Next project: a self-cleaning cat litter box with a swivel camera and a bag sealer. We sell only through our own web shop, to people who work all day and are tired of scooping. It has to sift the clumps out after each visit, drop them in a bag, and seal that bag when it's full. The camera should look at the room or into the box. Plan on 60,000 a year. It's a premium product, so cost comes after reliability, but it still counts.

It must suit cats from 1.5 to 10 kg, recognise them by weight, and hold a 6 kg fill of litter. Keep it within 900 x 600 x 680 mm and 17 kg, with a sill no higher than 300 mm. The way in should be at least 160 mm wide and 200 mm high. I want 7 litres of waste per bag, clumps up to 75 mm, a cleaning done in 90 seconds, and about six of those a day for five years. It runs on our 12 V, 4 A adapter (5.5 x 2.5 mm plug) and takes our deodoriser cartridge, 60 mm across and 16 high.

If a cat gets in the way, it must back off before it pushes with 30 N at the entrance. Whatever moves the litter, seals the bag or gets hot has to be dead when the owner opens it up. Cats will climb on the camera, so a 10 kg one mustn't break it. Everything the cat soils must come out for washing without tools, and one person must be able to shift the thing with litter in it. It goes out by courier, and broken or jammed units come straight back to us, so think about drops, and about what a customer can fit at home with a single tool.

The designer's answer:

**Where the waste goes**

The brief gives me two heavy loads, 10 kg of cat and 6 kg of litter, and one tight height, the 300 mm sill. The height decides the layout. A rotating drum sifts the whole fill in one turn. A rake would have to plough through wet litter and would itself need cleaning, so I take the drum.

The obvious place for the bag is under it. With a mouth of 188 x 276 mm, 7 litres need 135 mm of depth, and the sealer above takes another 70. The drum would then start at least 205 mm up, and the sill would end near 360. A flatter, wider bag would need longer sealing bars, and clumps would heap up under the hole. So the bag stands behind the drum in a tower. The drum's underside can then lie 110 mm above the floor and the sill at 265. I pay in length: 818 mm of the 900.

The waste therefore has to leave rearward, through the drum's hub. The drum turns 420 degrees. A hanging sieve lets clean litter into a pocket of 7.3 litres, against a fill of 6.7, while clumps go to a chute falling at 40 degrees. The chute's gutter is 96 mm wide. Its spout passes through the hub and ends 8.5 mm inside the rim of a funnel over the bag. Then the drum turns back, 60 degrees past home, to level the litter. At 18 degrees a second that is 420 + 480 + 60 degrees, or 53 s.

**Carrying and turning the drum**

The front end is an open entrance, so there is no room for a front shaft. Four acetal rollers, 28 mm across, carry the 502 mm barrel at 35 degrees to each side. A cat with its weight on the sill stands 118 mm ahead of the front pair and can lift the rear of the drum. A latch over the rear hub stops that. It is pinched open by hand, and the drum carries no wires, so it lifts out for washing.

For torque I take the whole fill 0.2 m out from the axis: 6 x 9.81 x 0.2 = 11.8 N m. Friction and the chute's imbalance bring my estimate to 14.5. A 1.8 N m worm gear motor through 18 and 180 teeth gives 18, or about 17 after losses. The tooth force is 17 / 0.18 = 94 N, or 144 N at the current limit. At 144 / (8 x 2 x 0.47) = 19 MPa in the teeth, where acetal endures about 30, the ring gear can be moulded acetal. The pinion is sintered steel, because its small flat takes the motor's torque. The worm locks itself and serves as the brake.

The drum is polypropylene, which wet litter and urine do not attack. Its ends are narrower than its middle, so a one-piece barrel would not come off a mould core. It is split at axis height instead. A tongue, twenty fingers and four push rivets keep the seam level where it crosses the rollers. Litter and cat rest on a coated cloth pad with a soft rim that presses into the lower half.

Below, the load runs from the rollers through an ABS cradle to two deep ribs in the pan, which span the 527 mm between the feet. Cat, litter and drum put about 97 N on each rib, a moment of 6.8 N m. Counted at its thin top edge, 2.1 x 70 mm, a rib sees about 4 MPa. A load cell over each foot weighs the cat.

**Closing the bag**

A hot jaw across the whole mouth would be 276 mm long. Instead, two crossed bars gather the neck into a corner, where a 44 mm wire welds and cuts it. At the same heat per length the long jaw needs about 25 W, the wire 4 W. The bars are glass-filled nylon on 6 mm rods. Each is drawn by a toothed belt with 0.25 / 0.0051 = 49 N. Their spur gearboxes let a hand push them back after a jam.

The wire runs at 220 C, so frame and cover are flame-retardant ABS, the wire's holder is flame-retardant PBT, and a thermal fuse lies on the ceramic plate. The film is a pleated tube in a ring round the mouth, and a blower draws the next bag down. Bin, frame and cover share the 188 x 276 opening, so a full bag lifts straight out.

A flap shuts in the smell. At about 0.13 kg, with its middle 127 mm from the hinge, it needs 0.13 x 9.81 x 0.127 = 0.16 N m. Its motor gives 0.45. The deodoriser sits under the lid.

**A camera that looks both ways**

To see into the drum the camera must stand in front of the entrance. I put it on an arm at one side, 100 mm off the axis, and turn it 180 degrees with a small geared stepper. The head weighs perhaps 0.15 kg and rubs on a bush of 11 mm radius, which takes about 0.005 N m. The stepper gives 0.03, and the rest is for the cable that runs through the hollow lower pivot.

The arm is also the piece a courier would break. It is held by four M4 screws of one size and a plug, so it can travel beside the machine and be fitted with one hex key.

**Making and wiring it**

At 60,000 a year nearly every housing is injection moulded. Walls are mostly 2 to 3 mm with 0.55 degrees of draft or more, and edges where mould halves meet along the pull lean by about 3.5 degrees. Motors, load cells, camera module, belts and blower are bought.

The main board lies in the pan under a screwed cover. The backup battery is taped under that cover, so an owner changes both together by two screws. Its cells are nickel-metal hydride, because damaged lithium cells are hard to send back by courier. Cables run along the pan and up beside the bin. Reed switches on hood and lid, in series, cut drum, bars, wire and blower.

The packer is built and tested on its bin, then set in the pan. Drive, cradle and rollers follow, then the base shell, arm, drum, latch and hood. The hood is held by magnets, so the owner reaches drum, film and bag from above.

**Against the brief**

- Size within 818 x 532 x 612 mm and mass 15.0 kg: met, against 900 x 600 x 680 mm and 17 kg.
- Sill at 265 mm: met.
- Way in of 160 x 200 mm: met, taken at its widest and highest. The opening is an arch of 259 x 225 mm, but the camera head stands before one side of it and leaves about 180 mm. That is the price of looking inside.
- Bag of 7 litres: to be tested. There are about 7.2 litres in the bin's liner up to the level of the beam that reports it full, but clumps may heap under the spout and break the beam early.
- Sealing it: to be tested. The neck's 928 mm gathered into the 28 that the first bar leaves is about 33 layers, which the wire must weld through.
- Cleaning in 90 s: met at rated speed, 53 s and about 4 more for the flap.
- Clumps of 75 mm: the 96 mm gutter has room; to be tested with wet ones.
- Loads of 10 kg and 6 kg, and recognising cats by weight from 1.5 kg: to be tested.
- Backing off: the controller reverses at 2.5 N m over the last turn's torque, 2.5 / 0.13 = 19 N at the rim; to be tested. The flat sill misses: within 2.5 / 30 = 0.083 m of its middle it can push with over 30 N. A lower margin would only narrow that strip, so the cat sensor must stop the drum before a cat reaches the sill. If power fails mid-turn the worm holds the drum, and without a second supply the owner must release the latch and lift the drum off the pinion to free it. An owner at work can't do that, so a 12 V backup battery turns the drum home under the same limit, and the hood and lid switches cut it off like the rest. At worst that is 540 degrees, or 30 s at up to 2.2 A: 18 mAh of its 2 Ah. The controller starts no turn while the battery is weak.
- Dead when opened: met for drum, sealer and heat. The flap stays live so that it can open for the bag, limited to about 2.3 N at its edge. The wire stays hot a while; its cooling time must be measured.
- Washing without tools: met. The drum with its pad, the funnel and the drum's tray come out by hand. The bin stays screwed in and could only be wiped in place, so a liner takes the dirt and lifts out through the mouth; it has openings for the light beams and the blower's inlet. The flap sits on 10.3 mm of its motor's shaft. With the flap upright, a clip pulls up off its pivot, and the flap then has 13.5 mm to slide and comes free. Its steel coupler should be dried before it goes back.
- Moving it: met. It tips onto two rear wheels with about 117 N at the front grip, litter included.
- Cat on the camera: I estimate that the arm sinks 13 mm and leans on the drum; to be tested. The stress in its foot has to be worked out first.
- Adapter and cartridge: met. The drum motor is limited to 2.2 A of the 4 A, and the controller runs one motor at a time, apart from the camera's stepper, which takes 0.12 A. With about 0.9 A for the 5 V supply that is 3.2 A. The cartridge has 60.6 x 18 mm.
- Home fitting with one tool: met. The arm's screws are driven from inside, so hood and drum are lifted off by hand first. For the battery the drum's tray comes out too, and its cover's two screws take a cross-head screwdriver instead of the hex key: one tool for each job, but not the same one.
- Courier drops: to be tested. The latch holds only the drum's rear, so a pulp block under the carton's top, not in the model yet, must hold the front down.
- About 11,000 cleanings in five years: to be tested.
- Cost: not costed; the parts must be priced before tooling.

One more weak spot is the lid. Pushed past its stop with about 18 N, it tips the hood off its magnets. It will surprise people and may break something, so the hood still needs a hand-released catch at its front.

design.py (build123d, millimetres) builds the pieces and their assembly, and ends with product, the parts list, where each made piece names the folder of its shop programs. Part 1 of 5:

FILE: design.py
"""Self-cleaning litter box with a swivel camera and a bag sealer. X runs rearward from the camera's nose; the arm is on the -Y side."""

from functools import cache
from math import acos, atan2, cos, degrees, pi, radians, sin, sqrt, tan

from build123d import *


WALL, MID_WALL, THIN_WALL = 3, 2.8, 2  # housings, inner mouldings, small pieces
DRAFT, LEAST_DRAFT = 0.7, 0.55
LEAN, LEAST_LEAN = tan(radians(DRAFT)), tan(radians(LEAST_DRAFT))
SHUT_OFF = 3.5  # the lean of an edge along which a mould's halves shut on each other
GATE_RELIEF = 0.7  # in a face that lies against a gate, for its vestige
ROOT_R = 0.75  # at the roots of ribs and bosses; where two walls meet, the inside has half the wall
GAP = 0.4  # in seams that open
UP, DOWN, FORE, AFT, LEFT, RIGHT = (0, 0, 1), (0, 0, -1), (-1, 0, 0), (1, 0, 0), (0, 1, 0), (0, -1, 0)
SIDES = (1, -1)
SIDE_VIEW, END_VIEW = Plane.XZ, Plane.YZ  # sketches in (x, z), drawn toward -Y; sketches in (y, z), drawn toward +X

# Thread-forming screws: thread, pilot hole, clearance hole, boss
BIG, SMALL, TINY = (3.5, 2.7, 4, 7), (2.9, 2.3, 3.3, 6), (2.2, 1.7, 2.5, 4.6)

# Base and tower in plan, at the pan's seam
NOSE_X, TAIL_X, HALF_WIDTH, SEAM_Z = 84, 808, 238, 54
NOSE_R, CHAMFER_X, TAIL_EDGE_X, TAIL_EDGE_Y = 110, 787, 804, 218
# The broad chamfer from the nose along the saddle: its outer and its inner edge
SADDLE = [((85, 0, 96), (110, 0, 168)), ((85, 70, 98), (112, 50, 172)), ((86, 138, 114), (118, 95, 180)), ((102, 186, 150), (129, 136, 190)),
          ((130, 215, 177), (148, 174, 200)), ((190, 236, 198), (200, 204, 214)), ((270, 236, 203), (275, 212, 221)), ((350, 236, 207), (348, 214, 224)),
          ((412, 236, 218), (404, 214, 235)), ((455, 235, 246), (442, 214, 258)), ((479, 235, 289), (464, 214, 297)), ((487, 234, 335), (472, 214, 338)),
          ((490, 234, 380), (474, 214, 382))]
HOOD_SEAM = [(440, 360), (552, 360), (561, 176), (840, 176)]
HOOD_SEAM_R = (14, 34)
HOOD_Z = HOOD_SEAM[-1][1]
# Tower sections along Y: half width at the seam, rear, top, where the rear corner starts (z) and ends (x), its fullness, where the front corner starts (x) and ends (x, z), front at the seam
TOWER_SIDE = (HALF_WIDTH, CHAMFER_X, 562, 475, 700, 0.6, 538, 497, 520, 474)
TOWER_EDGE = (TAIL_EDGE_Y, TAIL_EDGE_X, 579, 470, 680, 0.68, 538, 479, 520, 462)
TOWER_CROWN = (0, TAIL_X, 595, 460, 650, 0.75, 562, 471, 574, 464.5)
THROAT_R = 219  # the tower's opening round the drum
LUG_Z, LUG_PROUD, LUG_HALF = (154, 202), 11, 45
LID_X, LID_HALF, LID_R, LID_LEDGE, SEAT_R = (529, 776), 170, 22, 9, 0.8
LID_HINGE, LID_OPEN, SPINE_HALF, SPINE_R, KNUCKLE_R = (793, 548), 100, 55, 8.5, 6
LID_ROD_D, KNUCKLE_W, KNUCKLE_GRIP, TONGUE_HALF = 4, 48, 20, 118  # the knuckles spread the stop's moment; only their inner ends grip the rod
GRIP_X, GRIP_HALF, GRIP_DEPTH, LID_TAB_X, LID_TAB_HALF = (494, 530), 42, 24, 515, 30  # the lid's tab reaches over the finger dish
DEODORISER_X, DEODORISER_Z = 640, 590
HOLDER_SCREWS = [(DEODORISER_X, s * 38, DEODORISER_Z - 7) for s in SIDES]
WINDOW_Z, WINDOW_SIZE, SENSOR_X, SENSOR_PITCH, PROXIMITY_SIZE = 135, (48, 20), 112, 30, (40, 18)
EYE_PITCH = 13  # between the cat sensor's emitter and its receiver
SOCKET_AT = (-207, 165)  # y, z of the supply socket on the rear wall
MAGNET_X, REED_X, MAGNET_SIZE = 728, 608, (20, 5, 8)  # magnetised along their length; the holding pair gives 0.1 mT at the reed switch
LID_MAGNET_AT, LID_REED_AT, SHELL_PLUG_AT = (556, 141, 579), (541, 148, 562), (668, 150)  # the lid's magnet gives 5 mT at its reed switch, which needs 2
HOOD_TABS = [(503, 360), (640, HOOD_Z), (697, HOOD_Z)]  # the first pair also keeps the hood from sliding rearward

# Pan
PAN_Z, PAN_INSET, PAN_R = 23, 2, 29
BULGE_X, BULGE_HALF, BULGE_Z = (552, 795), 203, 7
FOOT_X, FOOT_Y, FOOT_D, FOOT_Z, PAD_D = (203, 730), 181, 41, (5, 12), 14
FEET = [(x, s * FOOT_Y) for x in FOOT_X for s in SIDES]
CELL_D, CELL_T, CELL_PITCH = 38, 3, 30
WHEEL_AT, WHEEL_D, WHEEL_W = (792, 190, 21), 30, 19
RECESS_D, HAND_Z = 26, 42  # of the screws' recesses; the roof of the hand grip under the nose
GIRDER_X, GIRDER_Y, GIRDER_Z = (170, 735), 193, 96  # a deep rib on each side from the front foot to the rear one
CELL_WAY, WEEP_HOLES = (14.5, 9.5, 5.5), [(160, s * 102) for s in SIDES]  # place and size of the slot that passes a load cell's plug; drains of the well
SHELL_SCREWS = [(x, s * y, z) for x, y, z in ((108, 110, 128), (439, 217, 222), (759, 217, 158)) for s in SIDES]
BOARD_AT, BOARD_SIZE, BOARD_T = (355, 0, 36), (150, 110), 1.6
# The main board's plugs: the edge that each faces, and its place along that edge
PLUGS = {"gather motor": (AFT, 37), "blower": (AFT, 23), "drum motor": (AFT, 12), "heater": (AFT, -2), "seal motor": (AFT, -19), "supply": (AFT, -36),
         "door motor": (RIGHT, 52), "hood switch": (RIGHT, 38), "drum home": (RIGHT, 27), "seal home": (RIGHT, 15), "cell 4": (RIGHT, 3), "proximity": (RIGHT, -10), "arm": (RIGHT, -25), "cell 2": (RIGHT, -50),
         "gather home": (LEFT, 50), "lid switch": (LEFT, 37), "drum encoder": (LEFT, 23), "cell 3": (LEFT, 8), "beams": (LEFT, -10), "cell 1": (LEFT, -50),
         "battery": (FORE, 20)}
BOARD_HOLES = [(i * (BOARD_SIZE[0] / 2 - 5), j * (BOARD_SIZE[1] / 2 - 5)) for i in SIDES for j in SIDES]

# Drum, about its own axis: (x, radius) of the front and the rear shoulder
DRUM_Z, DRUM_R = 361, 251
FRONT_SHOULDER = [(113, 190), (118, 200), (131, 219.5), (147, 234.5), (163, 242.7), (182, 248), (205, DRUM_R)]
REAR_SHOULDER = [(366, DRUM_R), (398, 248), (418, 244), (437, 236), (457, 223), (471, 211.5), (490, 190)]
RIM_R, FLANGE_R, FLANGE_PLAY, BEZEL_FLANGE_X, END_WALL_X = 190, 195, 0.7, 118, 480
RIVET_X, RIVET_Z, RIVET_RECESS = (230, 397), 6, (7.6, 1)  # the seam's four push rivets
RIVET_D, RIVET_SEAT_T, SEAM_TAB_T = 4, 1.2, 1.8
TONGUE_H, FINGER_X = 5, (160, 185, 208, 255, 283, 311, 339, 367, 422, 448)
BEZEL_X, BEZEL_FACE_R, ENTRANCE_R, SILL_Z, LINER_X = 96, 152, 130, -96, 121
LINER_SCREWS = [(160 * cos(radians(a)), 160 * sin(radians(a))) for a in range(18, 360, 72)]
PAD_TABS = [(236, 212, 20, 0), (315, 212, 6, 0), (395, 212, 20, 0), (131, 176, 12, 61)]  # x, y, length and turn in plan, on each side
PAD_TABS += [(134.5, y, 12, 90) for y in (38, 112)] + [(464, y, 12, -90) for y in (36, 104, 156)]  # along the front and the rear edge
PAD_BARB, PAD_MARK = 0.7, (126, 167, 30, 61)
PAD_WINDOW, PAD_RIM = (148, 450, -138), (126, 470, -104)
SIEVE_AT, SIEVE_X, SIEVE_DROP, SIEVE_PITCH, SIEVE_SWING, CLIP_X = (-160, 60), (129, 473), 246.8, 18, 35, (185, 410)
SIEVE_RIBS, SIEVE_STOPS, SIEVE_HANDLE_X = (221, 356), (40, 125), 298  # the stops are measured from the pivot, at the front and the rear
POCKET_LINE = [(-184, 63), (-140, 63), (15, 200), (30, 252)]  # takes 7.3 litres of clean litter under a heap of 35 degrees; a fill is 6.7
POCKET_SCREWS = [(x, y, z) for x in (215, 375) for y, z in ((-75, 216), (-22, 226))]
# The way of the waste is drawn as it stands when it dumps
CHUTE_TURN, CHUTE_SLOPE, CHUTE_HALF, CHUTE_X, CHUTE_STEP, CHUTE_RIM = 60, 40, 48, (185, END_WALL_X - 0.4), 2, 10
CHUTE_SCREWS = [(x, 226, 78) for x in (228, 305, 382)]
GUTTER_SCREW, GUTTER_PILOT = (471, 32, -52), 12  # a fourth screw holds the gutter's end on a foot of the end wall, in line with the spout
SWEEP, SWEEP_R = ((128, 40), (247, 141)), 208  # in plan, the rib that steers clumps from the front onto the chute; the radius of its free edge
MODULE, GEAR_TEETH, PINION_TEETH, GEAR_X, GEAR_W = 2, 180, 18, 498, 8
DEDENDUM, MESH_PLAY, HUB_PLAY, HUB_SIDE_PLAY = 1.45, 0.3, 1.5, 0.7  # the rollers alone carry the drum; hub and teeth let it sit 1 high or low
GEAR_BOLT_R, OUTLET_R, JOURNAL_R, THRUST_R, HUB_X, SPOUT_X, SPOUT_HALF = 160, 122, 125, 131, 519, 545, 53
DISC_MAGNET, MAGNET_FACE_X = 6, 506.5  # across and high; the rear face of those in the gear
GEAR_SCREWS = [(GEAR_BOLT_R * cos(radians(a)), GEAR_BOLT_R * sin(radians(a))) for a in range(0, 360, 60)]
SPOUT_SIDE, SPOUT_H = [(END_WALL_X, SPOUT_HALF - 0.5), (HUB_X, SPOUT_HALF), (HUB_X + WALL, SPOUT_HALF), (SPOUT_X, SPOUT_HALF - 0.3)], 45
SPOUT_SCREWS = [(i * 80, j * 65) for i in SIDES for j in SIDES]
HALL_ANGLE, DUMP_ANGLE = 195, 360 + CHUTE_TURN
GEAR_MAGNETS = [(GEAR_BOLT_R * cos(radians(a)), GEAR_BOLT_R * sin(radians(a))) for a in (HALL_ANGLE, HALL_ANGLE - DUMP_ANGLE)]

# Cradle, rollers and bulkhead
CRADLE_X, CRADLE_HALF, CRADLE_TOP, LEDGE_Z, GUSSET_Y = (126, 496), 203, 170, 120, 196
WELL_X, WELL_HALF, WELL_Z = (145, 475), 114, 58
HATCH_X, HATCH_HALF, HATCH_Z = (266, 444), 70, 70  # the opening over the main board, and the top of its kerb
HATCH_SCREWS = [(HATCH_X[0] - 4.5, 0), (HATCH_X[1] + 4.5, 0)]
BATTERY_X, BATTERY_SIZE = 375, (73, 102, 15)  # it hangs under the hatch's cover, 17 over the main board
WEB_X, POST_Y = (175, 260, 448), 92  # the pan's cross webs, on which the cradle stands
CRADLE_SCREWS = [(x, s * POST_Y) for x in WEB_X for s in SIDES]
ROLLER_D, ROLLER_W, ROLLER_X, ROLLER_ANGLE, FORK_PITCH, PIN_D = 28, 16, (214, 357), 35, 36, 4
ROLLER_R = DRUM_R + ROLLER_D / 2 - 0.03  # from the drum's axis; the drum's weight presses it on them
ROLLER_Y, ROLLER_Z = ROLLER_R * sin(radians(ROLLER_ANGLE)), DRUM_Z - ROLLER_R * cos(radians(ROLLER_ANGLE))
ROLLERS = [(x, s * ROLLER_Y) for x in ROLLER_X for s in SIDES]
BULK_X, BULK_HALF, BULK_Z, BULK_DEPTH, BULK_FEET, BULK_FOOT_X = 509, 190, (40, 420), 14, (-168, 168), 499
BRACE_AT, CATCH_Y, CATCH_Z = (537, 178), JOURNAL_R + 22, 405
HORN = [(136, LID_REED_AT[2]), (136, 540), (168, 505)]  # y, z of the bulkhead's horn, which carries the lid's switch
PINION_Z = DRUM_Z - MODULE * (GEAR_TEETH + PINION_TEETH) / 2 - MESH_PLAY
PINION_HUB, WORM_HOLES = (13.6, 2.8), [(a, b) for a in (-35, 13) for b in (-15, 15)]
HALL_SIZE, HALL_PITCH = (30, 16), 22

# Bin, packer and door
MOUTH_X, MOUTH_HALF, MOUTH_R = (551, 739), 138, 16
BIN_Z, BIN_DRAFT, BIN_CHAMFER, BIN_BOSS_H = (13.2, 204), 0.6, 22, 7
BIN_LINER = (2.9, 1.6)  # the gap round the liner, which clears the blower's screw heads, and its wall
BIN_SCREWS = [(x, s * 100) for x in (600, 705) for s in SIDES]
BIN_EARS = [(x, s * 90) for x in (MOUTH_X[0] - 10, MOUTH_X[1] + 10) for s in SIDES]
BLOWER_AT, BLOWER_HOLES = (660, 85), [(-30, 30), (30, -30)]
BEAM_X, BEAM_Z, BEAM_HOLE = 580, (180, 66), 6  # waste breaks the upper beam; the film dims the lower one once the bag has dropped
FRAME_X, FRAME_Y, FRAME_Z, DECK_Z = (527, 797), (-200, 207), 214, 243.5
DECK_TOP, DECK_BOSS_Z = DECK_Z + MID_WALL, 256
DECK_SCREWS = [(548, 195), (650, 195), (745, 195), (600, -190), (720, -190)]
BAR_Z, ROD_D, SLEEVE_L, PULLEY_TEETH, BELT_PITCH, BELT_W = 230, 6, 36, 16, 2, 6
PULLEY_R, SET_SCREW_Z, SLEEVE_BORE = PULLEY_TEETH * BELT_PITCH / 2 / pi, -7.25, ROD_D + 0.1
GATHER_Y, GATHER_TRAVEL, GATHER_ROD_X, GATHER_ROD_Y, GATHER_MOTOR, GATHER_IDLER = 140, 250, 765, (-116, 182), (783, 190), (783, -120)
GATHER_TIP_X, GATHER_T, RAIL_Y = 530.8, 16, (161, 163.4)  # the bar ends 11 inside the wire's end, and yields 3 under a pull of 5 N
SEAL_X, SEAL_TRAVEL, SEAL_ROD_Y, SEAL_ROD_X, SEAL_MOTOR, SEAL_IDLER, SEAL_T = 743, 191, -154, (546, 785), (780, -174), (540, -174), 12
IDLER_EYE, IDLER_SLIP = 3.1, 0.6  # the cover's eyes for the idlers' pins; the two mouldings may differ so much in their distance
HEATER_X, HEATER_Y, HOLDER_Z, WIRE_SPAN, WIRE_D, WIRE_LEG, TAPE_T = 550, -119, BAR_Z - 5.5, 44, 0.2, 9.8, 0.08
UNDERLAY_T, UNDERLAY_W = 0.8, 1.2  # the strip under the wire keeps its heat from the plate, and lifts it through the bag's neck
HEATER_SCREWS, FUSE_Y, FUSE_SIZE = [(9.6, 16), (9.6, 0)], -10, (2.5, 6, 6)  # from the middle of the heater, with X into the holder
PAD_SQUEEZE = 0.6  # the pad meets the wire so far before the bar meets its stop
JAW_L, CLIP_SCREW_AT, BELT_TAKE_UP = 16, 4.9, 1  # the belt clip's screw is measured from the belt's pitch line
HEATER_WAY, HEATER_WAY_SIZE = (536.5, -154), (8, 14.5)  # passes the heater's plug
FLAG_AT, FLAG_Z = 28, ROD_D / 2 + 2.85  # along each sleeve and over its rod, of the magnet that marks its home
HOME_SENSORS = [(GATHER_ROD_X, GATHER_Y + FLAG_AT), (SEAL_X + FLAG_AT, SEAL_ROD_Y)]
RING_W, RING_H, RING_SEAT_Z, RING_COVER_Z, FUNNEL_OUT, THROAT_Z = 14, 20, DECK_TOP + 5, 284, 14.5, 259
FILM_GATE = (sum(MOUTH_X) / 2, MOUTH_HALF + RING_W + 0.2)  # on the film ring's outer rim
DOOR_HINGE, DOOR_Z, DOOR_INSET, DOOR_OPEN, COUPLER_AF, COUPLER_L = (772, 293), 273, 2, 90, 7, 10.5
BRACKET_Y, BRACKET_T, BRACKET_HOLES, BRACKET_REACH = 100, 1.5, (13, 29), 17  # its screws stand behind the motor, in reach from above
DOOR_HUB_Y = 2.2 - BRACKET_Y
PIVOT_Y, PIVOT_D = 112, 6.9  # without its clip the door can slide 13.5 toward the pivot's bracket; the motor's shaft stands 10.3 in the coupler
MOTOR_PITCH, SMALL_SHAFT = 17, (4, 3.5)  # of the 25 mm gear motors: between the screws; the shaft, and across its flat
PINION_FIT, COUPLER_FIT = -0.03, 0.04  # the pinion is pressed on its shaft; the door's coupler slides on, and the flat drives it

# Arm: its outer face is a bend of ARM_BEND in plan, turned about a line beside the drum's axis
ARM_X, ARM_OUT, ARM_BEND, ARM_AXIS_Y, ARM_T, ARM_END_Y = 41, -281, 140, 30, 26, -156
ARM_LINE = [(20, 370), (206, 370), (249, 205), (249, 122), (153, 122), (153, 188), (138, 279), (20, 279)]
ARM_CORNERS, COVER_END_Y = (55, 24), ARM_END_Y - 0.2
ARM_GATE_X = (43.8, 49)  # the gates of the arm's cover and of its shell, on the end that the yoke hides
ARM_FOOT, ARM_FLARE = [(152, 188.5), (190, 197.5), (250, 201.5)], 12  # the flare clears the arm's leaning front
PLUG_Y, PLUG_TOP = (-223, -203), 205
ARM_SCREWS, CUP_D, NEST_PLAY = [(130, 363), (108, 286), (224, 273), (151, 243)], 6.6, 0.25  # each on a side wall, its boss nested in the shell's cup, so that shell and cover twist as one tube
ARM_BOLT_X, ARM_BOLT_Y, ARM_BOLT_Z, ANGLE_SCREW_X, ANGLE_T = (170, 232), -186, 148, (191, 211), 2
CLINCH_HOLE, CONNECTOR_AT = 5.4, (215, PLUG_Y[1] - MID_WALL, 172)
GRILLE_AT, GRILLE_PITCH, GRILLE_SLOT, GRILLE_TILT = (196, 228), (10, 6.5), (8, 3), 5
PANEL_AT, PANEL_SIZE, PANEL_DEPTH, PANEL_BOARD = (-195, 325), (66, 46), 12, (56, 70)
KEYS, KEY_SIZE, SCREEN_AT, PANEL_HOLES = [(18, 9.6), (18, -9.6)], 15.5, -12, [(4, 18.5), (4, -18.5), (-23, 18.5)]
PANEL_PLUGS = {"arm": (AFT, 0), "speaker": (AFT, -24), "camera": (AFT, 22)}
INDICATOR_AT, INDICATOR_SIZE = (-16, 32), (22, 8)
CAMERA_WAY = (9, -22, 6, 10.5)  # x, z from the head's middle, and size of the slot that passes the camera's plug

# Camera, about the middle of its head
HEAD_AT, HEAD_R, FACE_R, FACE_X, LENS_Z, LIGHT_Z = (44, -100, 324.5), 44, 38.5, -28, 15, -2
YOKE_R, YOKE_HALF, KNOB_R, KNOB_Z, STUB_HALF = (45, 53.5), 23, 17, -65.5, 44
YOKE_SCREWS, STUB_SCREWS = [(-14, 47.3), (-47, 14.5), (8, -58)], [(16, 35), (16, -35)]
HEAD_SCREWS, FACE_SCREWS = [(31, -12), (-31, -12)], [(22, 6), (-22, 6)]
CAMERA_X, CAMERA_SCREWS, STEPPER_Z = -15, [(15, 24), (-15, -10)], 33

# Worm gear motor, as sold
WORM_BOX_L = 58  # gearbox length
WORM_BOX_W = 40  # gearbox width
WORM_BOX_H = 33  # gearbox height
WORM_END = 18  # from the shaft to the gearbox's far end
WORM_MOTOR = 31.5  # motor diameter
WORM_MOTOR_L = 52  # motor length
WORM_SHAFT = 8  # output shaft's diameter
WORM_OUT = 15  # shaft beyond the mounting face
WORM_FLAT = 7  # shaft across its flat
WORM_FLAT_L = 12  # length of the flat
WORM_BACK = 0  # shaft beyond the other side (0 = one shaft end)
WORM_BOSS = 13  # diameter of the bush round the shaft
WORM_BOSS_H = 1  # height of that bush
WORM_HX = 48  # fixing holes, along the gearbox
WORM_HY = 30  # fixing holes, across
WORM_SCREW = 4  # fixing thread, metric coarse
WORM_DEEP = 6  # depth of the thread
WORM_ENCODER = (16, 7)  # diameter and length of the encoder on the motor's tail

# Supply socket, as sold
SOCKET_PIN = 2.45  # centre pin
SOCKET_MOUTH = 6.3  # opening for the plug
SOCKET_FLANGE = 13.8  # flange diameter
SOCKET_FLANGE_H = 2  # flange height
SOCKET_NECK = 12  # major diameter of the neck's thread
SOCKET_FLATS = 11  # across the neck's two flats
SOCKET_LEN = 14  # neck length behind the panel's front
SOCKET_DEEP = 10  # depth that the plug enters
SOCKET_PANEL = 2
SOCKET_NUT = 14  # nut, across flats
SOCKET_NUT_H = 4.3  # nut height
SOCKET_TAGS = [[0, 0], [0, -4], [0, 4]]  # solder tags, as [x, y]: centre pin, sleeve, switch
SOCKET_TAG = [2.2, 0.4, 4.5]  # tag: width, thickness, length

# Loudspeaker, as sold
SPEAKER_D = 28  # outside diameter
SPEAKER_H = 5  # depth over all
SPEAKER_RIM = 2  # width of the gasket on the rim
SPEAKER_RIM_H = 0.6  # gasket thickness
SPEAKER_TRAY = 2.6  # basket depth, rim to floor
SPEAKER_FLOOR = 22  # diameter of the basket's floor
SPEAKER_CUP = 13.5  # magnet cup diameter
SPEAKER_VENT = 2.2  # vents in the floor

# Geared stepper, as sold
STEPPER_CAN = 28  # can diameter
STEPPER_CAN_H = 19  # can height behind the ears' face
STEPPER_OFFSET = 8  # shaft axis from the can's centre
STEPPER_EAR_PITCH = 35  # between the two screw holes
STEPPER_WIDTH = 42  # width over the ears
STEPPER_EAR_W = 7  # ear width
STEPPER_EAR_T = 0.8  # ear thickness
STEPPER_HOLE = 4.2  # screw hole
STEPPER_BOSS = 9  # diameter of the shaft's boss
STEPPER_BOSS_H = 1.5  # height of the boss
STEPPER_SHAFT = 5  # shaft diameter
STEPPER_SHAFT_L = 10  # shaft end from the ears' face
STEPPER_FLATS = 3  # across the shaft's two flats
STEPPER_FLATS_L = 6  # length of the flats
STEPPER_BOX_W = 14.6  # width of the wire cover
STEPPER_BOX_OUT = 17  # wire cover's outer face from the can's centre


# ---------------------------------------------------------------- features that many pieces share


def cut(*tools):
    add(list(tools), mode=Mode.SUBTRACT)


def keep(tool):
    add(tool, mode=Mode.INTERSECT)


def block(x0, x1, y0, y1, z0, z1):
    return Solid.make_box(abs(x1 - x0), abs(y1 - y0), abs(z1 - z0), Plane((min(x0, x1), min(y0, y1), min(z0, z1))))


def rod(at, way, d, length):
    return Solid.make_cylinder(d / 2, length, Plane(at, z_dir=way))


def cone(at, way, d0, d1, length):
    return Solid.make_cone(d0 / 2, d1 / 2, length, Plane(at, z_dir=way))


def peg(tip, way, d, length):
    """A drafted boss, d across at its tip, that grows along way to its root."""
    return cone(tip, way, d, d + 2 * length * LEAN, length)


def pilot(at, way, screw, depth):
    """The cored hole for a thread-forming screw, with its lead-in."""
    d = screw[1] + 0.05
    return cone(at, way, d, d - 2 * depth * LEAST_LEAN, depth).fuse(cone(at, way, d + 0.8, d - 0.2, 0.5))


def outline(points, radii=()):
    """A polygon in XY; radii maps the number of a corner to its fillet."""
    area = sum(a[0] * b[1] - a[1] * b[0] for a, b in zip(points, [*points[1:], points[0]]))
    face = Face(Wire.make_polygon([(*p, 0) for p in (points if area > 0 else points[::-1])]))
    for k, r in dict(radii).items():
        face = face.fillet_2d(r, [face.vertices().sort_by_distance((*points[k], 0))[0]])
    return face


def inset_points(points, t):
    """The corners of a polygon, moved t to the left of its run."""
    ways = [(Vector(b) - Vector(a)).normalized() for a, b in zip(points, points[1:] + points[:1])]
    normals = [Vector(-w.Y, w.X) for w in ways]
    return [tuple(Vector(p) + (a + b) * (t / (1 + a.dot(b))))[:2] for p, a, b in zip(points, normals[-1:] + normals, normals)]


def rounded(x0, x1, y0, y1, r):
    return outline([(x0, y0), (x1, y0), (x1, y1), (x0, y1)], {k: r for k in range(4)} if r > 0 else ())


def prism(face, z0, z1, on=Plane.XY, draft=0.0):
    """A face in XY, laid on a plane and drawn from z0 to z1, narrowing by its draft."""
    body = Solid.extrude(face, (0, 0, z1 - z0))
    if draft:
        walls = [f for f in body.faces() if abs(f.normal_at().Z) < 0.5]
        body = body.draft(walls, Plane((0, 0, 0), z_dir=(0, 0, z1 - z0)), draft)
    return on.offset(z0) * body


def tub(x0, x1, y0, y1, r, z0, z1, inset=0.0, draft=DRAFT, on=Plane.XY):
    """A rounded box that has its sizes, less inset, at z0 and narrows by its draft toward z1."""
    (x0, x1), (y0, y1) = sorted((x0, x1)), sorted((y0, y1))
    if z1 < z0:
        (y0, y1), on, z0, z1 = (-y1, -y0), Plane(on.origin, on.x_dir, -on.z_dir), -z0, -z1
    return prism(rounded(x0 + inset, x1 - inset, y0 + inset, y1 - inset, r and r - inset), z0, z1, on, draft)


def eased(body, end, r):
    """The body with the rim of its lowest (0) or its highest (-1) face rounded."""
    return body.fillet(r, body.faces().sort_by(Axis.Z)[end].outer_wire().edges())


def inside_corners(body, widest=120):
    """The edges at which two faces meet in a hollow corner, of so many degrees at most."""
    first, corners = {}, ShapeList()
    for face in body.faces():
        for edge in face.edges():
            normal = face.normal_at(edge.position_at(0.5))
            turn = normal.cross(other := first.setdefault(edge, normal))
            if normal.dot(other) < -cos(radians(widest)) and turn.dot(edge.tangent_at(0.5)) < 0:
                corners.append(edge)
    return corners


def at_level(edges, *heights):
    return [edge for edge in edges if any(all(abs(edge.position_at(u).Z - z) < 0.01 for u in (0, 0.4, 1)) for z in heights)]


def rooted(rib, level, r=ROOT_R):
    """A rib or boss with a blend round its root, on a sole that lies sunk in the floor at this level."""
    box, rim = rib.bounding_box(), r + 0.3
    body = rib.fuse(block(box.min.X - rim, box.max.X + rim, box.min.Y - rim, box.max.Y + rim, level - 1, level))
    return body.fillet(r, at_level(inside_corners(body), level))


def slot(width, depth, z0, z1, on=Plane.XY):
    """A way for a plug, about the origin."""
    return tub(-width / 2, width / 2, -depth / 2, depth / 2, 1, z0, z1, draft=0, on=on)


def turned(points, axis=Axis.X, angle=360):
    """A profile of (along, radius) turned about X or Z."""
    spots = [(a, 0, -r) if axis == Axis.X else (r, 0, a) for a, r in points]
    return Solid.revolve(Face(Wire.make_polygon(spots)), angle, axis)


def slotted_foot(reach, d):
    """A drafted foot with two gussets. It grows from a wall at x = 0; its screw stands at x = reach, on z = WALL."""
    half, tip = d / 2 + 6, reach + 6
    web = prism(outline([(0, 1), (tip - 2, 1), (0, 21)]), -20, 20, SIDE_VIEW)
    with BuildPart() as foot:
        add(tub(-half, half, 0, WALL, 0, 0, tip, inset=-reach * LEAST_LEAN, draft=LEAST_DRAFT, on=END_VIEW))
        add([web & tub(s * (half - 2.4), s * (half - 0.1), 0, 25, 0, 0, tip, draft=LEAST_DRAFT, on=END_VIEW) for s in SIDES])
        cut(rod((reach, 0, -1), UP, d, WALL + 2), prism(outline([(reach, d / 2), (reach, -d / 2), (tip, -d / 2 - 0.2), (tip, d / 2 + 0.2)]), -1, WALL + 1))
    return foot.part


def gear_face(teeth, backlash=0.3):
    """Involute teeth of 20 degrees, one of them on +X."""
    pitch = MODULE * teeth / 2
    base, root, tip = pitch * cos(radians(20)), pitch - DEDENDUM * MODULE, pitch + MODULE
    involute = lambda r: tan(a := acos(min(base / r, 1))) - a
    half = lambda r: (pi * MODULE / 2 - backlash) / 2 / pitch + involute(pitch) - involute(r)
    spot = lambda k, r, side: (r * cos(a := 2 * pi * k / teeth + side * half(r)), r * sin(a))
    edges = []
    for k in range(teeth):
        edges += [Edge.make_three_point_arc(*(spot(k, r, -1) for r in (root, pitch, tip))), Edge.make_line(spot(k, tip, -1), spot(k, tip, 1)),
                  Edge.make_three_point_arc(*(spot(k, r, 1) for r in (tip, pitch, root))), Edge.make_line(spot(k, root, 1), spot(k + 1, root, -1))]
    return Face(Wire(edges))


def facing(at, way):
    """The place of a screw, pin or magnet whose own +Z points along way."""
    return Plane(at, z_dir=way).location


# ---------------------------------------------------------------- pan, base shell, hood and lid


def side_y(z, t=0.0):
    """Half the width of the drafted sides at height z, t inside the skin."""
    return HALF_WIDTH - t - (z - SEAM_Z) * LEAN


def tail_x(y, z):
    return TAIL_X - (TAIL_X - TAIL_EDGE_X) * (y / TAIL_EDGE_Y) ** 2 - (z - SEAM_Z) * LEAN


def plan(t):
    """The outline of the base, t inside the skin: round nose corners, and chamfers that run past the rear wall."""
    x, y, r = NOSE_X + t, HALF_WIDTH - t, NOSE_R - t
    corner = Vector(CHAMFER_X - t * tan(radians(22.5)), y)
    tail = corner + Vector(TAIL_EDGE_X - CHAMFER_X, TAIL_EDGE_Y - HALF_WIDTH) * 2
    return outline([(x, y), (x, -y), (corner.X, -y), (tail.X, -tail.Y), (tail.X, tail.Y), (corner.X, y)], {0: r, 1: r})


def before_tail(t, way=1):
    """All in front of the crowned rear wall, t inside its skin; it leans forward above the pan's seam (1) or below it (-1)."""
    z, rise = SEAM_Z - way * 30, way * 400
    edge, middle = (tail_x(y, SEAM_Z - 30) - t for y in (300, 0))
    crown = Edge.make_bezier((edge, -300, z), (2 * middle - edge, 0, z), (edge, 300, z))
    rest = Wire.make_polygon([(edge, 300, z), (0, 300, z), (0, -300, z), (edge, -300, z)], close=False)
    return Solid.extrude(Face(Wire([crown, *rest.edges()])), (-abs(rise) * LEAN, 0, rise))


def plan_body(t, z0, z1):
    """The plan, t inside the skin at the pan's seam, drafted from z0 toward z1."""
    way = 1 if z1 > z0 else -1
    return prism(plan(t + way * (z0 - SEAM_Z) * LEAN), z0, z1, draft=DRAFT) & before_tail(t, way)


def saddle_face(t):
    """The broad chamfer as a ruled face, t under the skin, that runs past both of its edges."""
    half = [(Vector(a), Vector(b)) for a, b in SADDLE]
    pairs = [tuple(Vector(p.X, -p.Y, p.Z) for p in pair) for pair in half[:0:-1]] + half
    outer, inner, run = [], [], [0]
    for k, (a, b) in enumerate(pairs):
        before, after = pairs[max(k - 1, 0)], pairs[min(k + 1, len(pairs) - 1)]
        across = (b - a).normalized()
        under = (after[0] + after[1] - before[0] - before[1]).cross(across).normalized() * t
        outer.append(a - across * 12 + under)
        inner.append(b + across * 16 + under)
        run.append(run[-1] + (after[0] + after[1] - a - b).length / 2)
    return Face.make_surface_from_curves(*(Edge.make_spline(points, parameters=run[:-1]) for points in (outer, inner)))


@cache
def drum_room(grown=0.0):
    """What the base keeps free for the bezel, the drum and its rear end."""
    front = [(x - grown, r + grown) for x, r in ((93, 153), (107.5, 192), (111, 193))]
    curve = [(x - 2.5 * (x < 200) - grown * (x < 200), r + 3 + grown) for x, r in FRONT_SHOULDER[1:] + REAR_SHOULDER[:-2]] + [(467, THROAT_R + grown)]
    with BuildPart() as room:
        with BuildSketch(Plane.XZ):
            with BuildLine():
                Polyline(curve[-1], (BULK_X + grown, THROAT_R + grown), (BULK_X + grown, 0), (60, 0), (60, front[0][1]), *front)
                Spline(front[-1], *curve)
            make_face()
        revolve(axis=Axis.X)
    return Pos(0, 0, DRUM_Z) * room.part


@cache
def base_body(t=0.0, room=0.0):
    """The base as one solid, t under its skin, from below the pan's seam to above the hood's."""
    with BuildPart() as body:
        add(plan_body(t, SEAM_Z - 2 * t, DRUM_Z + 4 + t))
        cut(drum_room(room))
    return max(body.part.solid().split(saddle_face(t), Keep.ALL), key=lambda s: s.volume)


def under_seam(rise=0.0):
    """All that lies below the hood's joint."""
    (x0, z0), (x1, _), (x2, z1), (x3, _) = HOOD_SEAM
    points = [(40, z0 + rise), (x1 + rise, z0 + rise), (x2 + rise, z1 + rise), (x3 + 60, z1 + rise), (x3 + 60, -40), (40, -40)]
    return prism(outline(points, {1: HOOD_SEAM_R[0] + rise, 2: HOOD_SEAM_R[1] - rise}), -320, 320, SIDE_VIEW)


def rear_lug(t, side):
    """The upper (1) or lower (-1) half of the grip that stands across the hood's joint."""
    end, x = LUG_Z[side > 0] - side * t, tail_x(0, HOOD_Z)
    points = [(x - 2.5, HOOD_Z - side * t), (x + LUG_PROUD - t, HOOD_Z - side * t), (x + LUG_PROUD - t - 0.4, end - side * 5), (x - 2.5, end + side)]
    flanks = outline([(x - 3, t - LUG_HALF), (x + 13, t - LUG_HALF + 0.4), (x + 13, LUG_HALF - t - 0.4), (x - 3, LUG_HALF - t)])
    return prism(outline(points), -60, 60, SIDE_VIEW) & prism(flanks, HOOD_Z - side * t, end + side * 2, draft=DRAFT)


def arm_notch(rise=0.0, flare=0.5):
    """All above the curve on which the arm's foot stands; its front leans forward by flare."""
    (x0, z0), middle, (x1, z1) = [(x, z + rise) for x, z in ARM_FOOT]
    with BuildSketch() as sketch:
        with BuildLine():
            ThreePointArc((x0, z0), middle, (x1, z1))
            Polyline((x1, z1), (x1 + 0.5, 240), (x0 - flare, 240), (x0, z0))
        make_face()
    return prism(sketch.face(), 150, 260, SIDE_VIEW)


def arm_socket(grown=0.0):
    pocket = block(ARM_FOOT[0][0] - grown, ARM_FOOT[-1][0] + grown, PLUG_Y[0] - 1 - grown, -150, 170, 230)
    return arm_notch(-grown).fuse(pocket & plan_body(WALL + 0.2, 160, 240))


def window_prism(grown=0.0):
    w, h = WINDOW_SIZE[0] / 2 + grown, WINDOW_SIZE[1] / 2 + grown
    return prism(rounded(-w, w, WINDOW_Z - h, WINDOW_Z + h, 7 + grown), NOSE_X - 4, NOSE_X + 28, END_VIEW)


def make_base_shell():
    with BuildPart() as shell:
        add(base_body())
        add(rear_lug(0, -1))
        cut(base_body(WALL, -2))
        cut(rear_lug(MID_WALL, -1) - plan_body(-0.2, 140, 200))
        for x, y, z in SHELL_SCREWS[-2:]:  # shelves for the rear bosses
            add(tub(x - 11, x + 11, y * 0.96, y / abs(y) * side_y(HOOD_Z, 1), 0, HOOD_Z, HOOD_Z - WALL))
        add([peg((x, y, z), UP, BIG[3], min(60, HOOD_Z - 1 - z) if x > 700 else 60) & base_body(WALL / 2, 1) for x, y, z in SHELL_SCREWS])
        keep(under_seam())
        for x, z in HOOD_TABS:  # tabs that locate the hood
            for s in SIDES:
                add(tub(x - 12, x + 12, s * side_y(z, 1), s * side_y(z, WALL + 2.6), 0, z, z - WALL))
                add(tub(x - 12, x + 12, s * side_y(z, WALL + 0.3), s * side_y(z, WALL + 2.6), 0, z, z + 8, draft=2))
        cut(*[pilot((x, y, z), UP, BIG, 15 if x > 700 else 19) for x, y, z in SHELL_SCREWS])
        cut(arm_socket(), window_prism(), rod((TAIL_X - 15, *SOCKET_AT), AFT, 12.2, 20))
    return shell.part


def tower_section(row, t, side):
    half, rear, top, rear_z, rear_x, full, front_x, nose_x, nose_z, foot_x = row
    mitre = t * tan(radians(22.5))
    across, t = (t, mitre) if row is TOWER_SIDE else (mitre, t)
    low = HOOD_Z - 10 - 2 * max(t, across)
    spot = lambda x, z: Vector(x, side * (half - across - (z - SEAM_Z) * LEAN), z)
    back = lambda z: rear - t - (z - SEAM_Z) * LEAN * (0.4 if row is TOWER_SIDE else 1)
    front = lambda z: foot_x + t + (nose_x - foot_x) * (z - SEAM_Z) / (nose_z - SEAM_Z)
    top, crown = top - t, row is TOWER_CROWN
    nose_z -= t * crown
    knee_z, knee_x = rear_z + full * (top - rear_z), rear_x + full * (back(top) - rear_x)
    brow_z, brow_x = nose_z + 0.6 * (top - nose_z), front_x + 0.65 * (front(top) - front_x)
    return Wire([Edge.make_line(spot(front(low), low), spot(back(low), low)), Edge.make_line(spot(back(low), low), spot(back(rear_z), rear_z)),
                 Edge.make_bezier(spot(back(rear_z), rear_z), spot(back(knee_z), knee_z), spot(knee_x, top), spot(rear_x, top)),
                 Edge.make_line(spot(rear_x, top), spot(front_x, top)),
                 Edge.make_bezier(spot(front_x, top), spot(brow_x, top), spot(front(brow_z), brow_z), spot(front(nose_z), nose_z)),
                 Edge.make_line(spot(front(nose_z), nose_z), spot(front(low), low))])


@cache
def tower_body(t=0.0):
    """The tower as one solid, t under its skin: a crowned middle between two broad chamfers."""
    with BuildPart() as body:
        add(Solid.make_loft([tower_section(TOWER_EDGE, t, -1), tower_section(TOWER_CROWN, t, 0), tower_section(TOWER_EDGE, t, 1)]))
        add([Solid.make_loft([tower_section(TOWER_EDGE, t, s), tower_section(TOWER_SIDE, t, s)], ruled=True) for s in SIDES])
    return body.part


def lid_prism(inset=0.0, tail=0.0):
    return tub(LID_X[0], LID_X[1] + tail, -LID_HALF, LID_HALF, LID_R, 600, 500, inset)


def lid_tongue(grown, end):
    """The middle of the lid runs on to the hinge block."""
    half = TONGUE_HALF + grown
    return tub(LID_X[1] - 5, end, -half, half, 0, 600, 500, inset=(LID_HINGE[1] - 600) * LEAN)


def grip_prism(grown=0.0, z0=570, z1=610, draft=0.0):
    (x0, x1), h = GRIP_X, GRIP_HALF + grown
    return prism(outline([(x0 - grown, -h), (x1 + grown, -h), (x1 + grown, h), (x0 - grown, h)], {0: 11 + grown, 3: 11 + grown}), z0, z1, draft=draft)


def lid_tab(grown=0.0):
    return tub(LID_TAB_X, LID_X[0] + 14, -LID_TAB_HALF, LID_TAB_HALF, 6, 600, 570, -grown)


def spine(t=0.0):
    """The hinge block on the rear wall, with a shoulder under each knuckle of the lid."""
    (x, z), r, ledge = LID_HINGE, SPINE_R - t, LID_HINGE[1] - KNUCKLE_R - 0.5 - t
    foot = (tail_x(0, 450) - 0.5 - t, 450)
    flanks = lambda half: tub(x - 30, x + 30, -half, half, 0, 440, 570, inset=t - (z - 440) * LEAN)
    top = prism(outline([(x - r - 1, 450), foot, (x + r - 0.5, z + r), (x - r + 1, z + r)], {2: r - 2, 3: r - 2}), -90, 90, SIDE_VIEW) & flanks(SPINE_HALF)
    return top.fuse(prism(outline([(x - r - 1, 450), foot, (x + r - 0.4, ledge), (x - r + 0.3, ledge)]), -90, 90, SIDE_VIEW) & flanks(SPINE_HALF + KNUCKLE_GRIP + 3))


@cache
def hood_body(t=0.0):
    """The hood's skin, t deep: the tower with the hinge block and the sunk seat of the lid."""
    with BuildPart() as body:
        add(tower_body(t))
        cut(lid_prism(-t, 1).fuse(lid_tongue(GAP + t, LID_HINGE[0] - 6 + t) & block(700, 900, -150, 150, LID_HINGE[1] - 9.5 - t, 620)) - tower_body(t + 4.5))
        add(spine(t))
        if t in (0, WALL):  # the step to the seat is rounded in its hollow corner, above and below
            rim = [edge for edge in body.edges() if abs(edge.center().Y - LID_HALF - t) < 0.5 and edge.length > 100]
            fillet(ShapeList(rim).sort_by(Axis.Z)[t > 0], SEAT_R)
    return body.part


def throat(grown=0.0):
    """The drum's way into the tower. It runs out in flanks that lean, for the mould's halves shut there."""
    r, lean = THROAT_R + grown, radians(SHUT_OFF)
    y, z = r * cos(lean), DRUM_Z + r * sin(lean)
    with BuildSketch() as arch:
        with BuildLine():
            ThreePointArc((y, z), (0, DRUM_Z + r), (-y, z))
            Polyline((-y, z), (-y - 30 * tan(lean), z - 30), (y + 30 * tan(lean), z - 30), (y, z))
        make_face()
    return prism(arch.face(), 440, 495, END_VIEW)


def make_hood():
    with BuildPart() as hood:
        add(hood_body())
        add(rear_lug(0, 1))
        cut(hood_body(WALL))
        cut(rear_lug(MID_WALL, 1) - tower_body(-0.2))
        cut(under_seam(), throat(), lid_prism(LID_LEDGE), grip_prism())
        cut(*[rod((LID_HINGE[0], s * (SPINE_HALF - 5), LID_HINGE[1]), (0, s, 0), LID_ROD_D + 0.25, 6) for s in SIDES])
    return hood.part


def knuckle_slots():
    """They core the lid's knuckles out from below."""
    x, z = LID_HINGE
    return [tub(x - 11, x - 4.8, s * (SPINE_HALF + y), s * (SPINE_HALF + y + 2.6), 0, z - 8, z + 1.2) for s in SIDES for y in [3.4 + 5.6 * k for k in range(8)]]


def knuckle_bores():
    """The rod is driven in through one of them."""
    return [rod((LID_HINGE[0], s * (SPINE_HALF + KNUCKLE_GRIP), LID_HINGE[1]), (0, s, 0), 6, KNUCKLE_W) for s in SIDES]

def make_lid():
    x, z = LID_HINGE
    tail, horn = radians(LID_OPEN - 50), (KNUCKLE_R + 0.5) / sin(radians(50))
    with BuildPart() as lid:
        add(tower_body() & lid_prism(GAP + 0.2).fuse(lid_tongue(0, x - 10), lid_tab()))
        cut(tower_body(WALL))
        with BuildSketch(mode=Mode.PRIVATE) as knuckle:  # its corner stops the lid on the hinge block's shoulder
            with Locations((x, z)):
                Circle(KNUCKLE_R)
            Polygon((x - 15, z + 3.2), (x - 13, z + 0.5), (x - 10.5, z - 3.5), (x, z - 4), (x + 5.5, z), (x + horn * cos(tail), z + horn * sin(tail)), (x - 1, z + 5.5), align=None)
        for s in SIDES:
            add(prism(knuckle.face(), s * (SPINE_HALF + GAP), s * (SPINE_HALF + GAP + KNUCKLE_W - 0.3), SIDE_VIEW))
        cut(rod((x, -80, z), LEFT, LID_ROD_D - 0.06, 160), *knuckle_slots(), *knuckle_bores())
        add([peg(at, UP, SMALL[3], 20) & tower_body(WALL / 2) for at in HOLDER_SCREWS])
        cut(*[pilot(at, UP, SMALL, 8.5) for at in HOLDER_SCREWS])
        u, v, w = LID_MAGNET_AT
        add([tub(u + s * 2.1, u + s * 4, v - 10, v + 10, 0, 592, w, draft=LEAST_DRAFT) & tower_body(WALL / 2) for s in SIDES])  # seat of the magnet
    return lid.part


def holder_room(t, front):
    """The deodoriser's place under the lid, t into the holder's wall, from a front edge."""
    r, top, floor = 30.4 + t, HOLDER_SCREWS[0][2], DEODORISER_Z - 16
    return prism(outline([(front, -r), (DEODORISER_X + r, -r), (DEODORISER_X + r, r), (front, r)], {1: r - 1, 2: r - 1}), top, floor - t, draft=DRAFT)


def holder_mouth():
    """All in front of the holder. Its edge leans, for the mould's halves shut there."""
    front, top, low = DEODORISER_X - 34, HOLDER_SCREWS[0][2], DEODORISER_Z - 16 - THIN_WALL
    return prism(outline([(front - 40, low), (front, low), (front + (top - low) * tan(radians(SHUT_OFF)), top), (front - 40, top)]), -80, 80, SIDE_VIEW)


def make_deodoriser_holder():
    """With the lid open the deodoriser slides up out of it."""
    front, top, floor = DEODORISER_X - 34, HOLDER_SCREWS[0][2], DEODORISER_Z - 16
    with BuildPart() as holder:
        add(holder_room(THIN_WALL, front - 2))
        add(tub(DEODORISER_X - 8, DEODORISER_X + 8, -43, 43, 4, top, top - THIN_WALL))
        cut(holder_room(0, front - 5), holder_mouth())
        add(tub(front + 1, front + 3.6, -15, 15, 0, floor - 0.5, floor + 1.1, draft=20))
        cut(rod((DEODORISER_X, 0, floor), DOWN, 52, THIN_WALL), *[rod(at, DOWN, SMALL[2], THIN_WALL) for at in HOLDER_SCREWS])
    return holder.part


def make_lid_seal():
    """The lid lies on its root, and bends the bead on its thin lip back by 0.5 with under 1 N in all."""
    with BuildPart() as seal:
        add(tower_body(WALL - 0.5) & lid_prism(LID_LEDGE + 5.4))
        add(tower_body(WALL + 0.7) & lid_prism(LID_LEDGE - 2))
        add((tower_body(WALL) & lid_prism(2)) - lid_prism(LID_LEDGE - 1))
        cut(tower_body(4.5), lid_prism(LID_LEDGE + 6.6))
    return seal.part


def make_lid_grip():
    """The dark finger dish in front of the lid: a finger goes in through 19 and hooks 13 under the lid's tab."""
    top = TOWER_CROWN[2]
    with BuildPart() as grip:
        add(grip_prism(-0.05, top, top - GRIP_DEPTH, 0.6) & tower_body())
        add((grip_prism(2.5) & tower_body(WALL) & block(0, LID_X[0] - 4.5, -60, 60, 500, 620)) - tower_body(WALL + 1.6))
        cut(grip_prism(-1.65, top, top - GRIP_DEPTH + 1.6, DRAFT), block(LID_X[0] - 1.6, 600, -60, 60, 500, 620) - tower_body(4.5))
    return grip.part


def make_sensor_window():
    w, h = WINDOW_SIZE[0] / 2, WINDOW_SIZE[1] / 2
    pane = lambda inset: tub(-w, w, WINDOW_Z - h, WINDOW_Z + h, 7, NOSE_X + 28, NOSE_X - 4, inset, LEAST_DRAFT, END_VIEW)
    with BuildPart() as window:
        add(pane(0) & base_body())
        add(pane(-3) & base_body(WALL, -2))  # flange
        cut(base_body(WALL + 1.5, -3), pane(2.2) & base_body(THIN_WALL + 0.2, -2))
        for s in SIDES:
            at = (SENSOR_X, s * SENSOR_PITCH / 2, WINDOW_Z)
            add(peg(at, FORE, TINY[3], 24) & base_body(WALL / 2, 1))
            cut(pilot(at, FORE, TINY, 11))
    return window.part


def make_sensor_boot():
    """Keeps the emitter's light from the receiver, from the board right up to the pane, which squeezes it by 0.4."""
    with BuildPart() as boot:
        add(tub(-SENSOR_PITCH / 2, SENSOR_PITCH / 2, WINDOW_Z - 5.8, WINDOW_Z + 5.8, 1.5, SENSOR_X, NOSE_X, on=END_VIEW) & base_body(THIN_WALL - 0.2, -2))
        cut(*[peg((SENSOR_X, s * SENSOR_PITCH / 2, WINDOW_Z), FORE, TINY[3] + 0.1, 24) for s in SIDES])  # its ends fork round the window's bosses
        cut(*[tub(s * EYE_PITCH / 2 - 4, s * EYE_PITCH / 2 + 4, WINDOW_Z - 4, WINDOW_Z + 4, 1.5, NOSE_X + 10, SENSOR_X, on=END_VIEW) for s in SIDES])
    return boot.part


def pan_tail(t):
    """All in front of the chamfers and the crown of the pan's tail."""
    corner, way = Vector(CHAMFER_X - t * tan(radians(22.5)), HALF_WIDTH - t), Vector(CHAMFER_X - TAIL_EDGE_X, HALF_WIDTH - TAIL_EDGE_Y)
    far, tail = corner + way, corner - way * 2
    wedge = outline([(0, far.Y), (0, -far.Y), (far.X, -far.Y), (tail.X, -tail.Y), (tail.X, tail.Y), (far.X, far.Y)])
    return prism(wedge, SEAM_Z + 12, 0, draft=DRAFT) & before_tail(t, -1)


@cache
def pan_body(t=0.0):
    """The pan's skin, t deep: a dished tray with the bulge under the bin, and the recesses for screws, feet, wheels and a hand."""
    (x, y, z), floor, top = WHEEL_AT, BULGE_Z + t, SEAM_Z + 3 * t
    edge = lambda half: [(half - PAN_INSET - t - (SEAM_Z - h) * LEAN, h) for h in (top, PAN_Z + t)]
    flank = outline(edge(HALF_WIDTH) + [(-a, h) for a, h in edge(HALF_WIDTH)[::-1]], {1: PAN_R - t, 2: PAN_R - t})
    brow = outline([(-a, h) for a, h in edge(NOSE_R)] + [(0, PAN_Z + t), (0, top)], {1: PAN_R - t})
    with BuildPart() as body:
        add([prism(flank, NOSE_X + NOSE_R, TAIL_X + 5, END_VIEW), Pos(NOSE_X + NOSE_R, 0) * prism(brow, NOSE_R - HALF_WIDTH, HALF_WIDTH - NOSE_R, SIDE_VIEW)])
        add([Pos(NOSE_X + NOSE_R, s * (HALF_WIDTH - NOSE_R)) * Solid.revolve(SIDE_VIEW * brow, -s * 90, Axis.Z) for s in SIDES])
        keep(pan_tail(PAN_INSET + t))
        add(tub(*BULGE_X, -BULGE_HALF, BULGE_HALF, 12, 45 + t, floor, inset=t - 0.5, draft=1.5))
        for s in SIDES:
            if t == 0:  # cheeks round the wheel
                add(prism(outline([(x - 22, BULGE_Z + 0.5), (x + 10, BULGE_Z + 0.5), (x + 11, 40), (x - 23, 40)], {1: 13}), -s * (y - 13), -s * (y + 13.6), SIDE_VIEW))
                add(peg((FOOT_X[1], s * FOOT_Y, floor), UP, FOOT_D + 8.6, 20))  # the bulge swells round the foot
            cut(tub(x - 18, x + 40, s * (y - 10.4), s * (y + 10.4), 0, 0, z + WHEEL_D / 2 + 2 + t, inset=-t, draft=LEAST_DRAFT))
            cut(cone((FOOT_X[1], s * FOOT_Y, 0), UP, FOOT_D + 2 + 2 * t, FOOT_D + 1.2 + 2 * t, PAN_Z + t))
        cut(*pan_tubes(t), *[cone((a, b, BULGE_Z - 1), UP, 9.4 + 2 * t, 9 + 2 * t, BIN_Z[0] - WALL - BULGE_Z + 1 + t) for a, b in BIN_SCREWS])
        cut(tub(104, 140, -55, 55, 10, PAN_Z - 1, HAND_Z + t, inset=-t, draft=5))
    return body.part


def pan_tubes(t):
    """The screw tubes that rise from the recesses to the shell's bosses."""
    return [cone((x, y, PAN_Z - 1), UP, RECESS_D + 1.6 * t, 11 + 1.6 * t, z - PAN_Z + 1 - WALL + t) for x, y, z in SHELL_SCREWS]


def make_pan():
    floor = PAN_Z + WALL
    posts = [(x, y, WELL_Z, floor) for x, y in CRADLE_SCREWS] + [(BULK_FOOT_X, y, BULK_Z[0], floor) for y in BULK_FEET]
    small = [(BOARD_AT[0] + x, y, BOARD_AT[2]) for x, y in BOARD_HOLES]
    cells = [(x + s * CELL_PITCH / 2, y) for x, y in FEET for s in SIDES]
    with BuildPart() as pan:
        add(pan_body())
        cut(pan_body(WALL))
        corners = inside_corners(pan.part)
        fillet(at_level(corners, BULGE_Z + WALL, HAND_Z) + [edge for edge in at_level(corners, PAN_Z, floor) if edge.length > 80], WALL / 2)
        add([tube & block(0, 900, -300, 300, SEAM_Z, 300) for tube in pan_tubes(WALL)])
        cut(*pan_tubes(0))
        add(plan_body(WALL + 0.3, SEAM_Z - 1, SEAM_Z + 4) - plan_body(PAN_INSET + WALL + 0.1, SEAM_Z + 5, SEAM_Z - 2) - pan_tubes(1))  # lip inside the shell
        for x, y in FEET[:2]:  # collars round the front feet
            add(peg((x, y, FOOT_Z[1]), UP, FOOT_D + 5.5, PAN_Z - FOOT_Z[1] + 1))
            add([peg((x + s * 24, y, FOOT_Z[1]), UP, 6, PAN_Z - FOOT_Z[1] + 1) for s in SIDES])
            cut(cone((x, y, FOOT_Z[1]), UP, FOOT_D + 1.6, FOOT_D + 1.2, PAN_Z - FOOT_Z[1]))
        add([rooted(tub(150, 540, y - 1, y + 1, 0, floor - 1, floor + 10), floor) for y in (-150, -POST_Y, POST_Y, 150)])
        add([rooted(tub(x - 1, x + 1, -POST_Y, POST_Y, 0, floor - 1, floor + 9), floor) for x in WEB_X])
        inside = pan_body(WALL / 2).fuse(block(GIRDER_X[0] - 5, GIRDER_X[1] + 5, -GIRDER_Y - 5, GIRDER_Y + 5, SEAM_Z - 5, LEDGE_Z))
        for s in SIDES:  # the girders, and the webs that bring the cradle's and the bulkhead's load to them
            girder = tub(*GIRDER_X, s * GIRDER_Y - 1.9, s * GIRDER_Y + 1.9, 0, BULGE_Z, GIRDER_Z, draft=LEAST_DRAFT)
            add(rooted(girder, BULGE_Z + WALL, WALL / 2) & inside)
            add(rooted(girder, floor, WALL / 2) & block(0, BULGE_X[0] + WALL, -300, 300, floor - 1, GIRDER_Z))
            add([rooted(tub(x - 1.9, x + 1.9, s * (WELL_HALF + 1.5), s * (GIRDER_Y + 1), 0, floor - 1, LEDGE_Z - WALL, draft=LEAST_DRAFT), floor, WALL / 2) for x in WEB_X])
            add([rooted(tub(x - 1.2, x + 1.2, s * y, s * end, 0, floor - 1, top - 0.5, draft=LEAST_DRAFT), floor) for x, y, end, top in
                 [(x, POST_Y, WELL_HALF + 4, WELL_Z) for x in WEB_X] + [(BULK_FOOT_X, BULK_FEET[1], GIRDER_Y, BULK_Z[0])]])
        add([rooted(peg((x, y, top), DOWN, BIG[3], top - foot + 1), foot) for x, y, top, foot in posts])
        add([rooted(peg(at, DOWN, SMALL[3], at[2] - floor + 1), floor) for at in small] + [peg((x, y, floor + 7), DOWN, SMALL[3], 8) for x, y in cells])
        cut(*[pilot((x, y, top), DOWN, BIG, min(top - foot, 31)) for x, y, top, foot in posts], *[pilot(at, DOWN, SMALL, at[2] - floor) for at in small])
        cut(*[pilot((x, y, PAN_Z), UP, SMALL, 8.5) for x, y in cells], *[rod((x, y, PAN_Z), UP, 22, 1.1) for x, y in FEET])
        cut(*[Pos(x, y - CELL_WAY[0] * y / FOOT_Y) * slot(*CELL_WAY[1:], PAN_Z - 1, floor + 1) for x, y in FEET])
        cut(*[rod((x, y, PAN_Z - 1), UP, 6, 5) for x, y in WEEP_HOLES], *[rod((x, y, BULGE_Z), UP, BIG[2], 8) for x, y in BIN_SCREWS])
        cut(*[rod((x, y, z - 5), UP, BIG[2], 6) for x, y, z in SHELL_SCREWS])
        cut(*[rod((WHEEL_AT[0], s * (WHEEL_AT[1] - 16), WHEEL_AT[2]), (0, s, 0), PIN_D - 0.06, 34) for s in SIDES])
        cut(*[block(x - 2, x + 2, MOUTH_HALF + 6, MOUTH_HALF + 36, 0, 12) for x in range(BLOWER_AT[0] - 40, BLOWER_AT[0] + 41, 10)])  # the blower's vent
    return pan.part


def make_foot():
    low, top = FOOT_Z
    with BuildPart() as foot:
        add(peg((0, 0, low), UP, FOOT_D - 0.3, top - low))
        cut(cone((0, 0, top), DOWN, FOOT_D - 4.2, FOOT_D - 4.6, top - low - THIN_WALL))
        add(peg((0, 0, PAN_Z - CELL_T), DOWN, 11.5, PAN_Z - CELL_T - low - 1))
        with PolarLocations(0, 3):
            add(tub(-19, 19, -0.8, 0.8, 0, low + 1, top - 1))
        fillet(at_level(inside_corners(foot.part), low + THIN_WALL), THIN_WALL / 2)
        cut(cone((0, 0, low), UP, 7.5, 7.2, PAN_Z - CELL_T - low - 3), rod((0, 0, low), UP, 3.4, 20))
    return foot.part


def make_foot_pad():
    with BuildPart() as pad:
        add(peg((0, 0, 0), UP, PAD_D, FOOT_Z[0]))
        fillet(pad.edges().sort_by(Axis.Z)[0], 2)
        add(cone((0, 0, FOOT_Z[0]), UP, 8, 7.8, 6))  # the plug is squeezed into the foot
        cut(cone((0, 0, FOOT_Z[0] + 6), DOWN, 3.4, 3, 7))
    return pad.part


def wheel_blank(d, w):
    """A rim and a hub on a middle web, along Z."""
    with BuildPart() as wheel:
        Cylinder(d / 2, w)
        chamfer(wheel.edges().filter_by(GeomType.CIRCLE), 0.8)
        for s in SIDES:
            cut(turned([(s * 1.2, 4.6), (s * w / 2, 4.4), (s * w / 2, d / 2 - 2.4), (s * 1.2, d / 2 - 2.6)], Axis.Z))
        cut(*[peg((0, 0, 0), way, PIN_D + 0.2, w / 2) for way in (UP, DOWN)])
    return wheel.part


def make_wheel():
    r, half = WHEEL_D / 2, WHEEL_W / 2
    with BuildPart() as wheel:
        add(wheel_blank(WHEEL_D + 0.2, WHEEL_W))
        keep(turned([(-half, 0), (-half, r - half * LEAN), (0, r), (half, r - half * LEAN), (half, 0)], Axis.Z))  # the tread is drafted to both sides
    return wheel.part


# ---------------------------------------------------------------- drum, about its own axis


def shoulder(points, t):
    """The points of a shoulder, moved t into the wall."""
    moved = []
    for k, (x, r) in enumerate(points):
        (x0, r0), (x1, r1) = points[max(k - 1, 0)], points[min(k + 1, len(points) - 1)]
        a = 0 if r == DRUM_R else atan2(r1 - r0, x1 - x0)
        moved.append((x + t * sin(a), r - t * cos(a)))
    return moved


@cache
def drum_body(t=0.0):
    """The barrel as one solid, t under its skin."""
    front, rear = shoulder(FRONT_SHOULDER, t), shoulder(REAR_SHOULDER, t)
    slope = lambda a, b: (b[0] - a[0], b[1] - a[1])
    with BuildPart() as body:
        with BuildSketch(Plane.XZ):
            with BuildLine():
                Spline(*front, tangents=(slope(*FRONT_SHOULDER[:2]), (1, 0)))
                Line(front[-1], rear[0])
                Spline(*rear, tangents=((1, 0), slope(*REAR_SHOULDER[-2:])))
                Polyline(rear[-1], (rear[-1][0], 0), (front[0][0], 0), front[0])
            make_face()
        revolve(axis=Axis.X)
    return body.part.solid()


def drum_half(side):
    return block(80, 520, -300, 300, 0, side * 300)
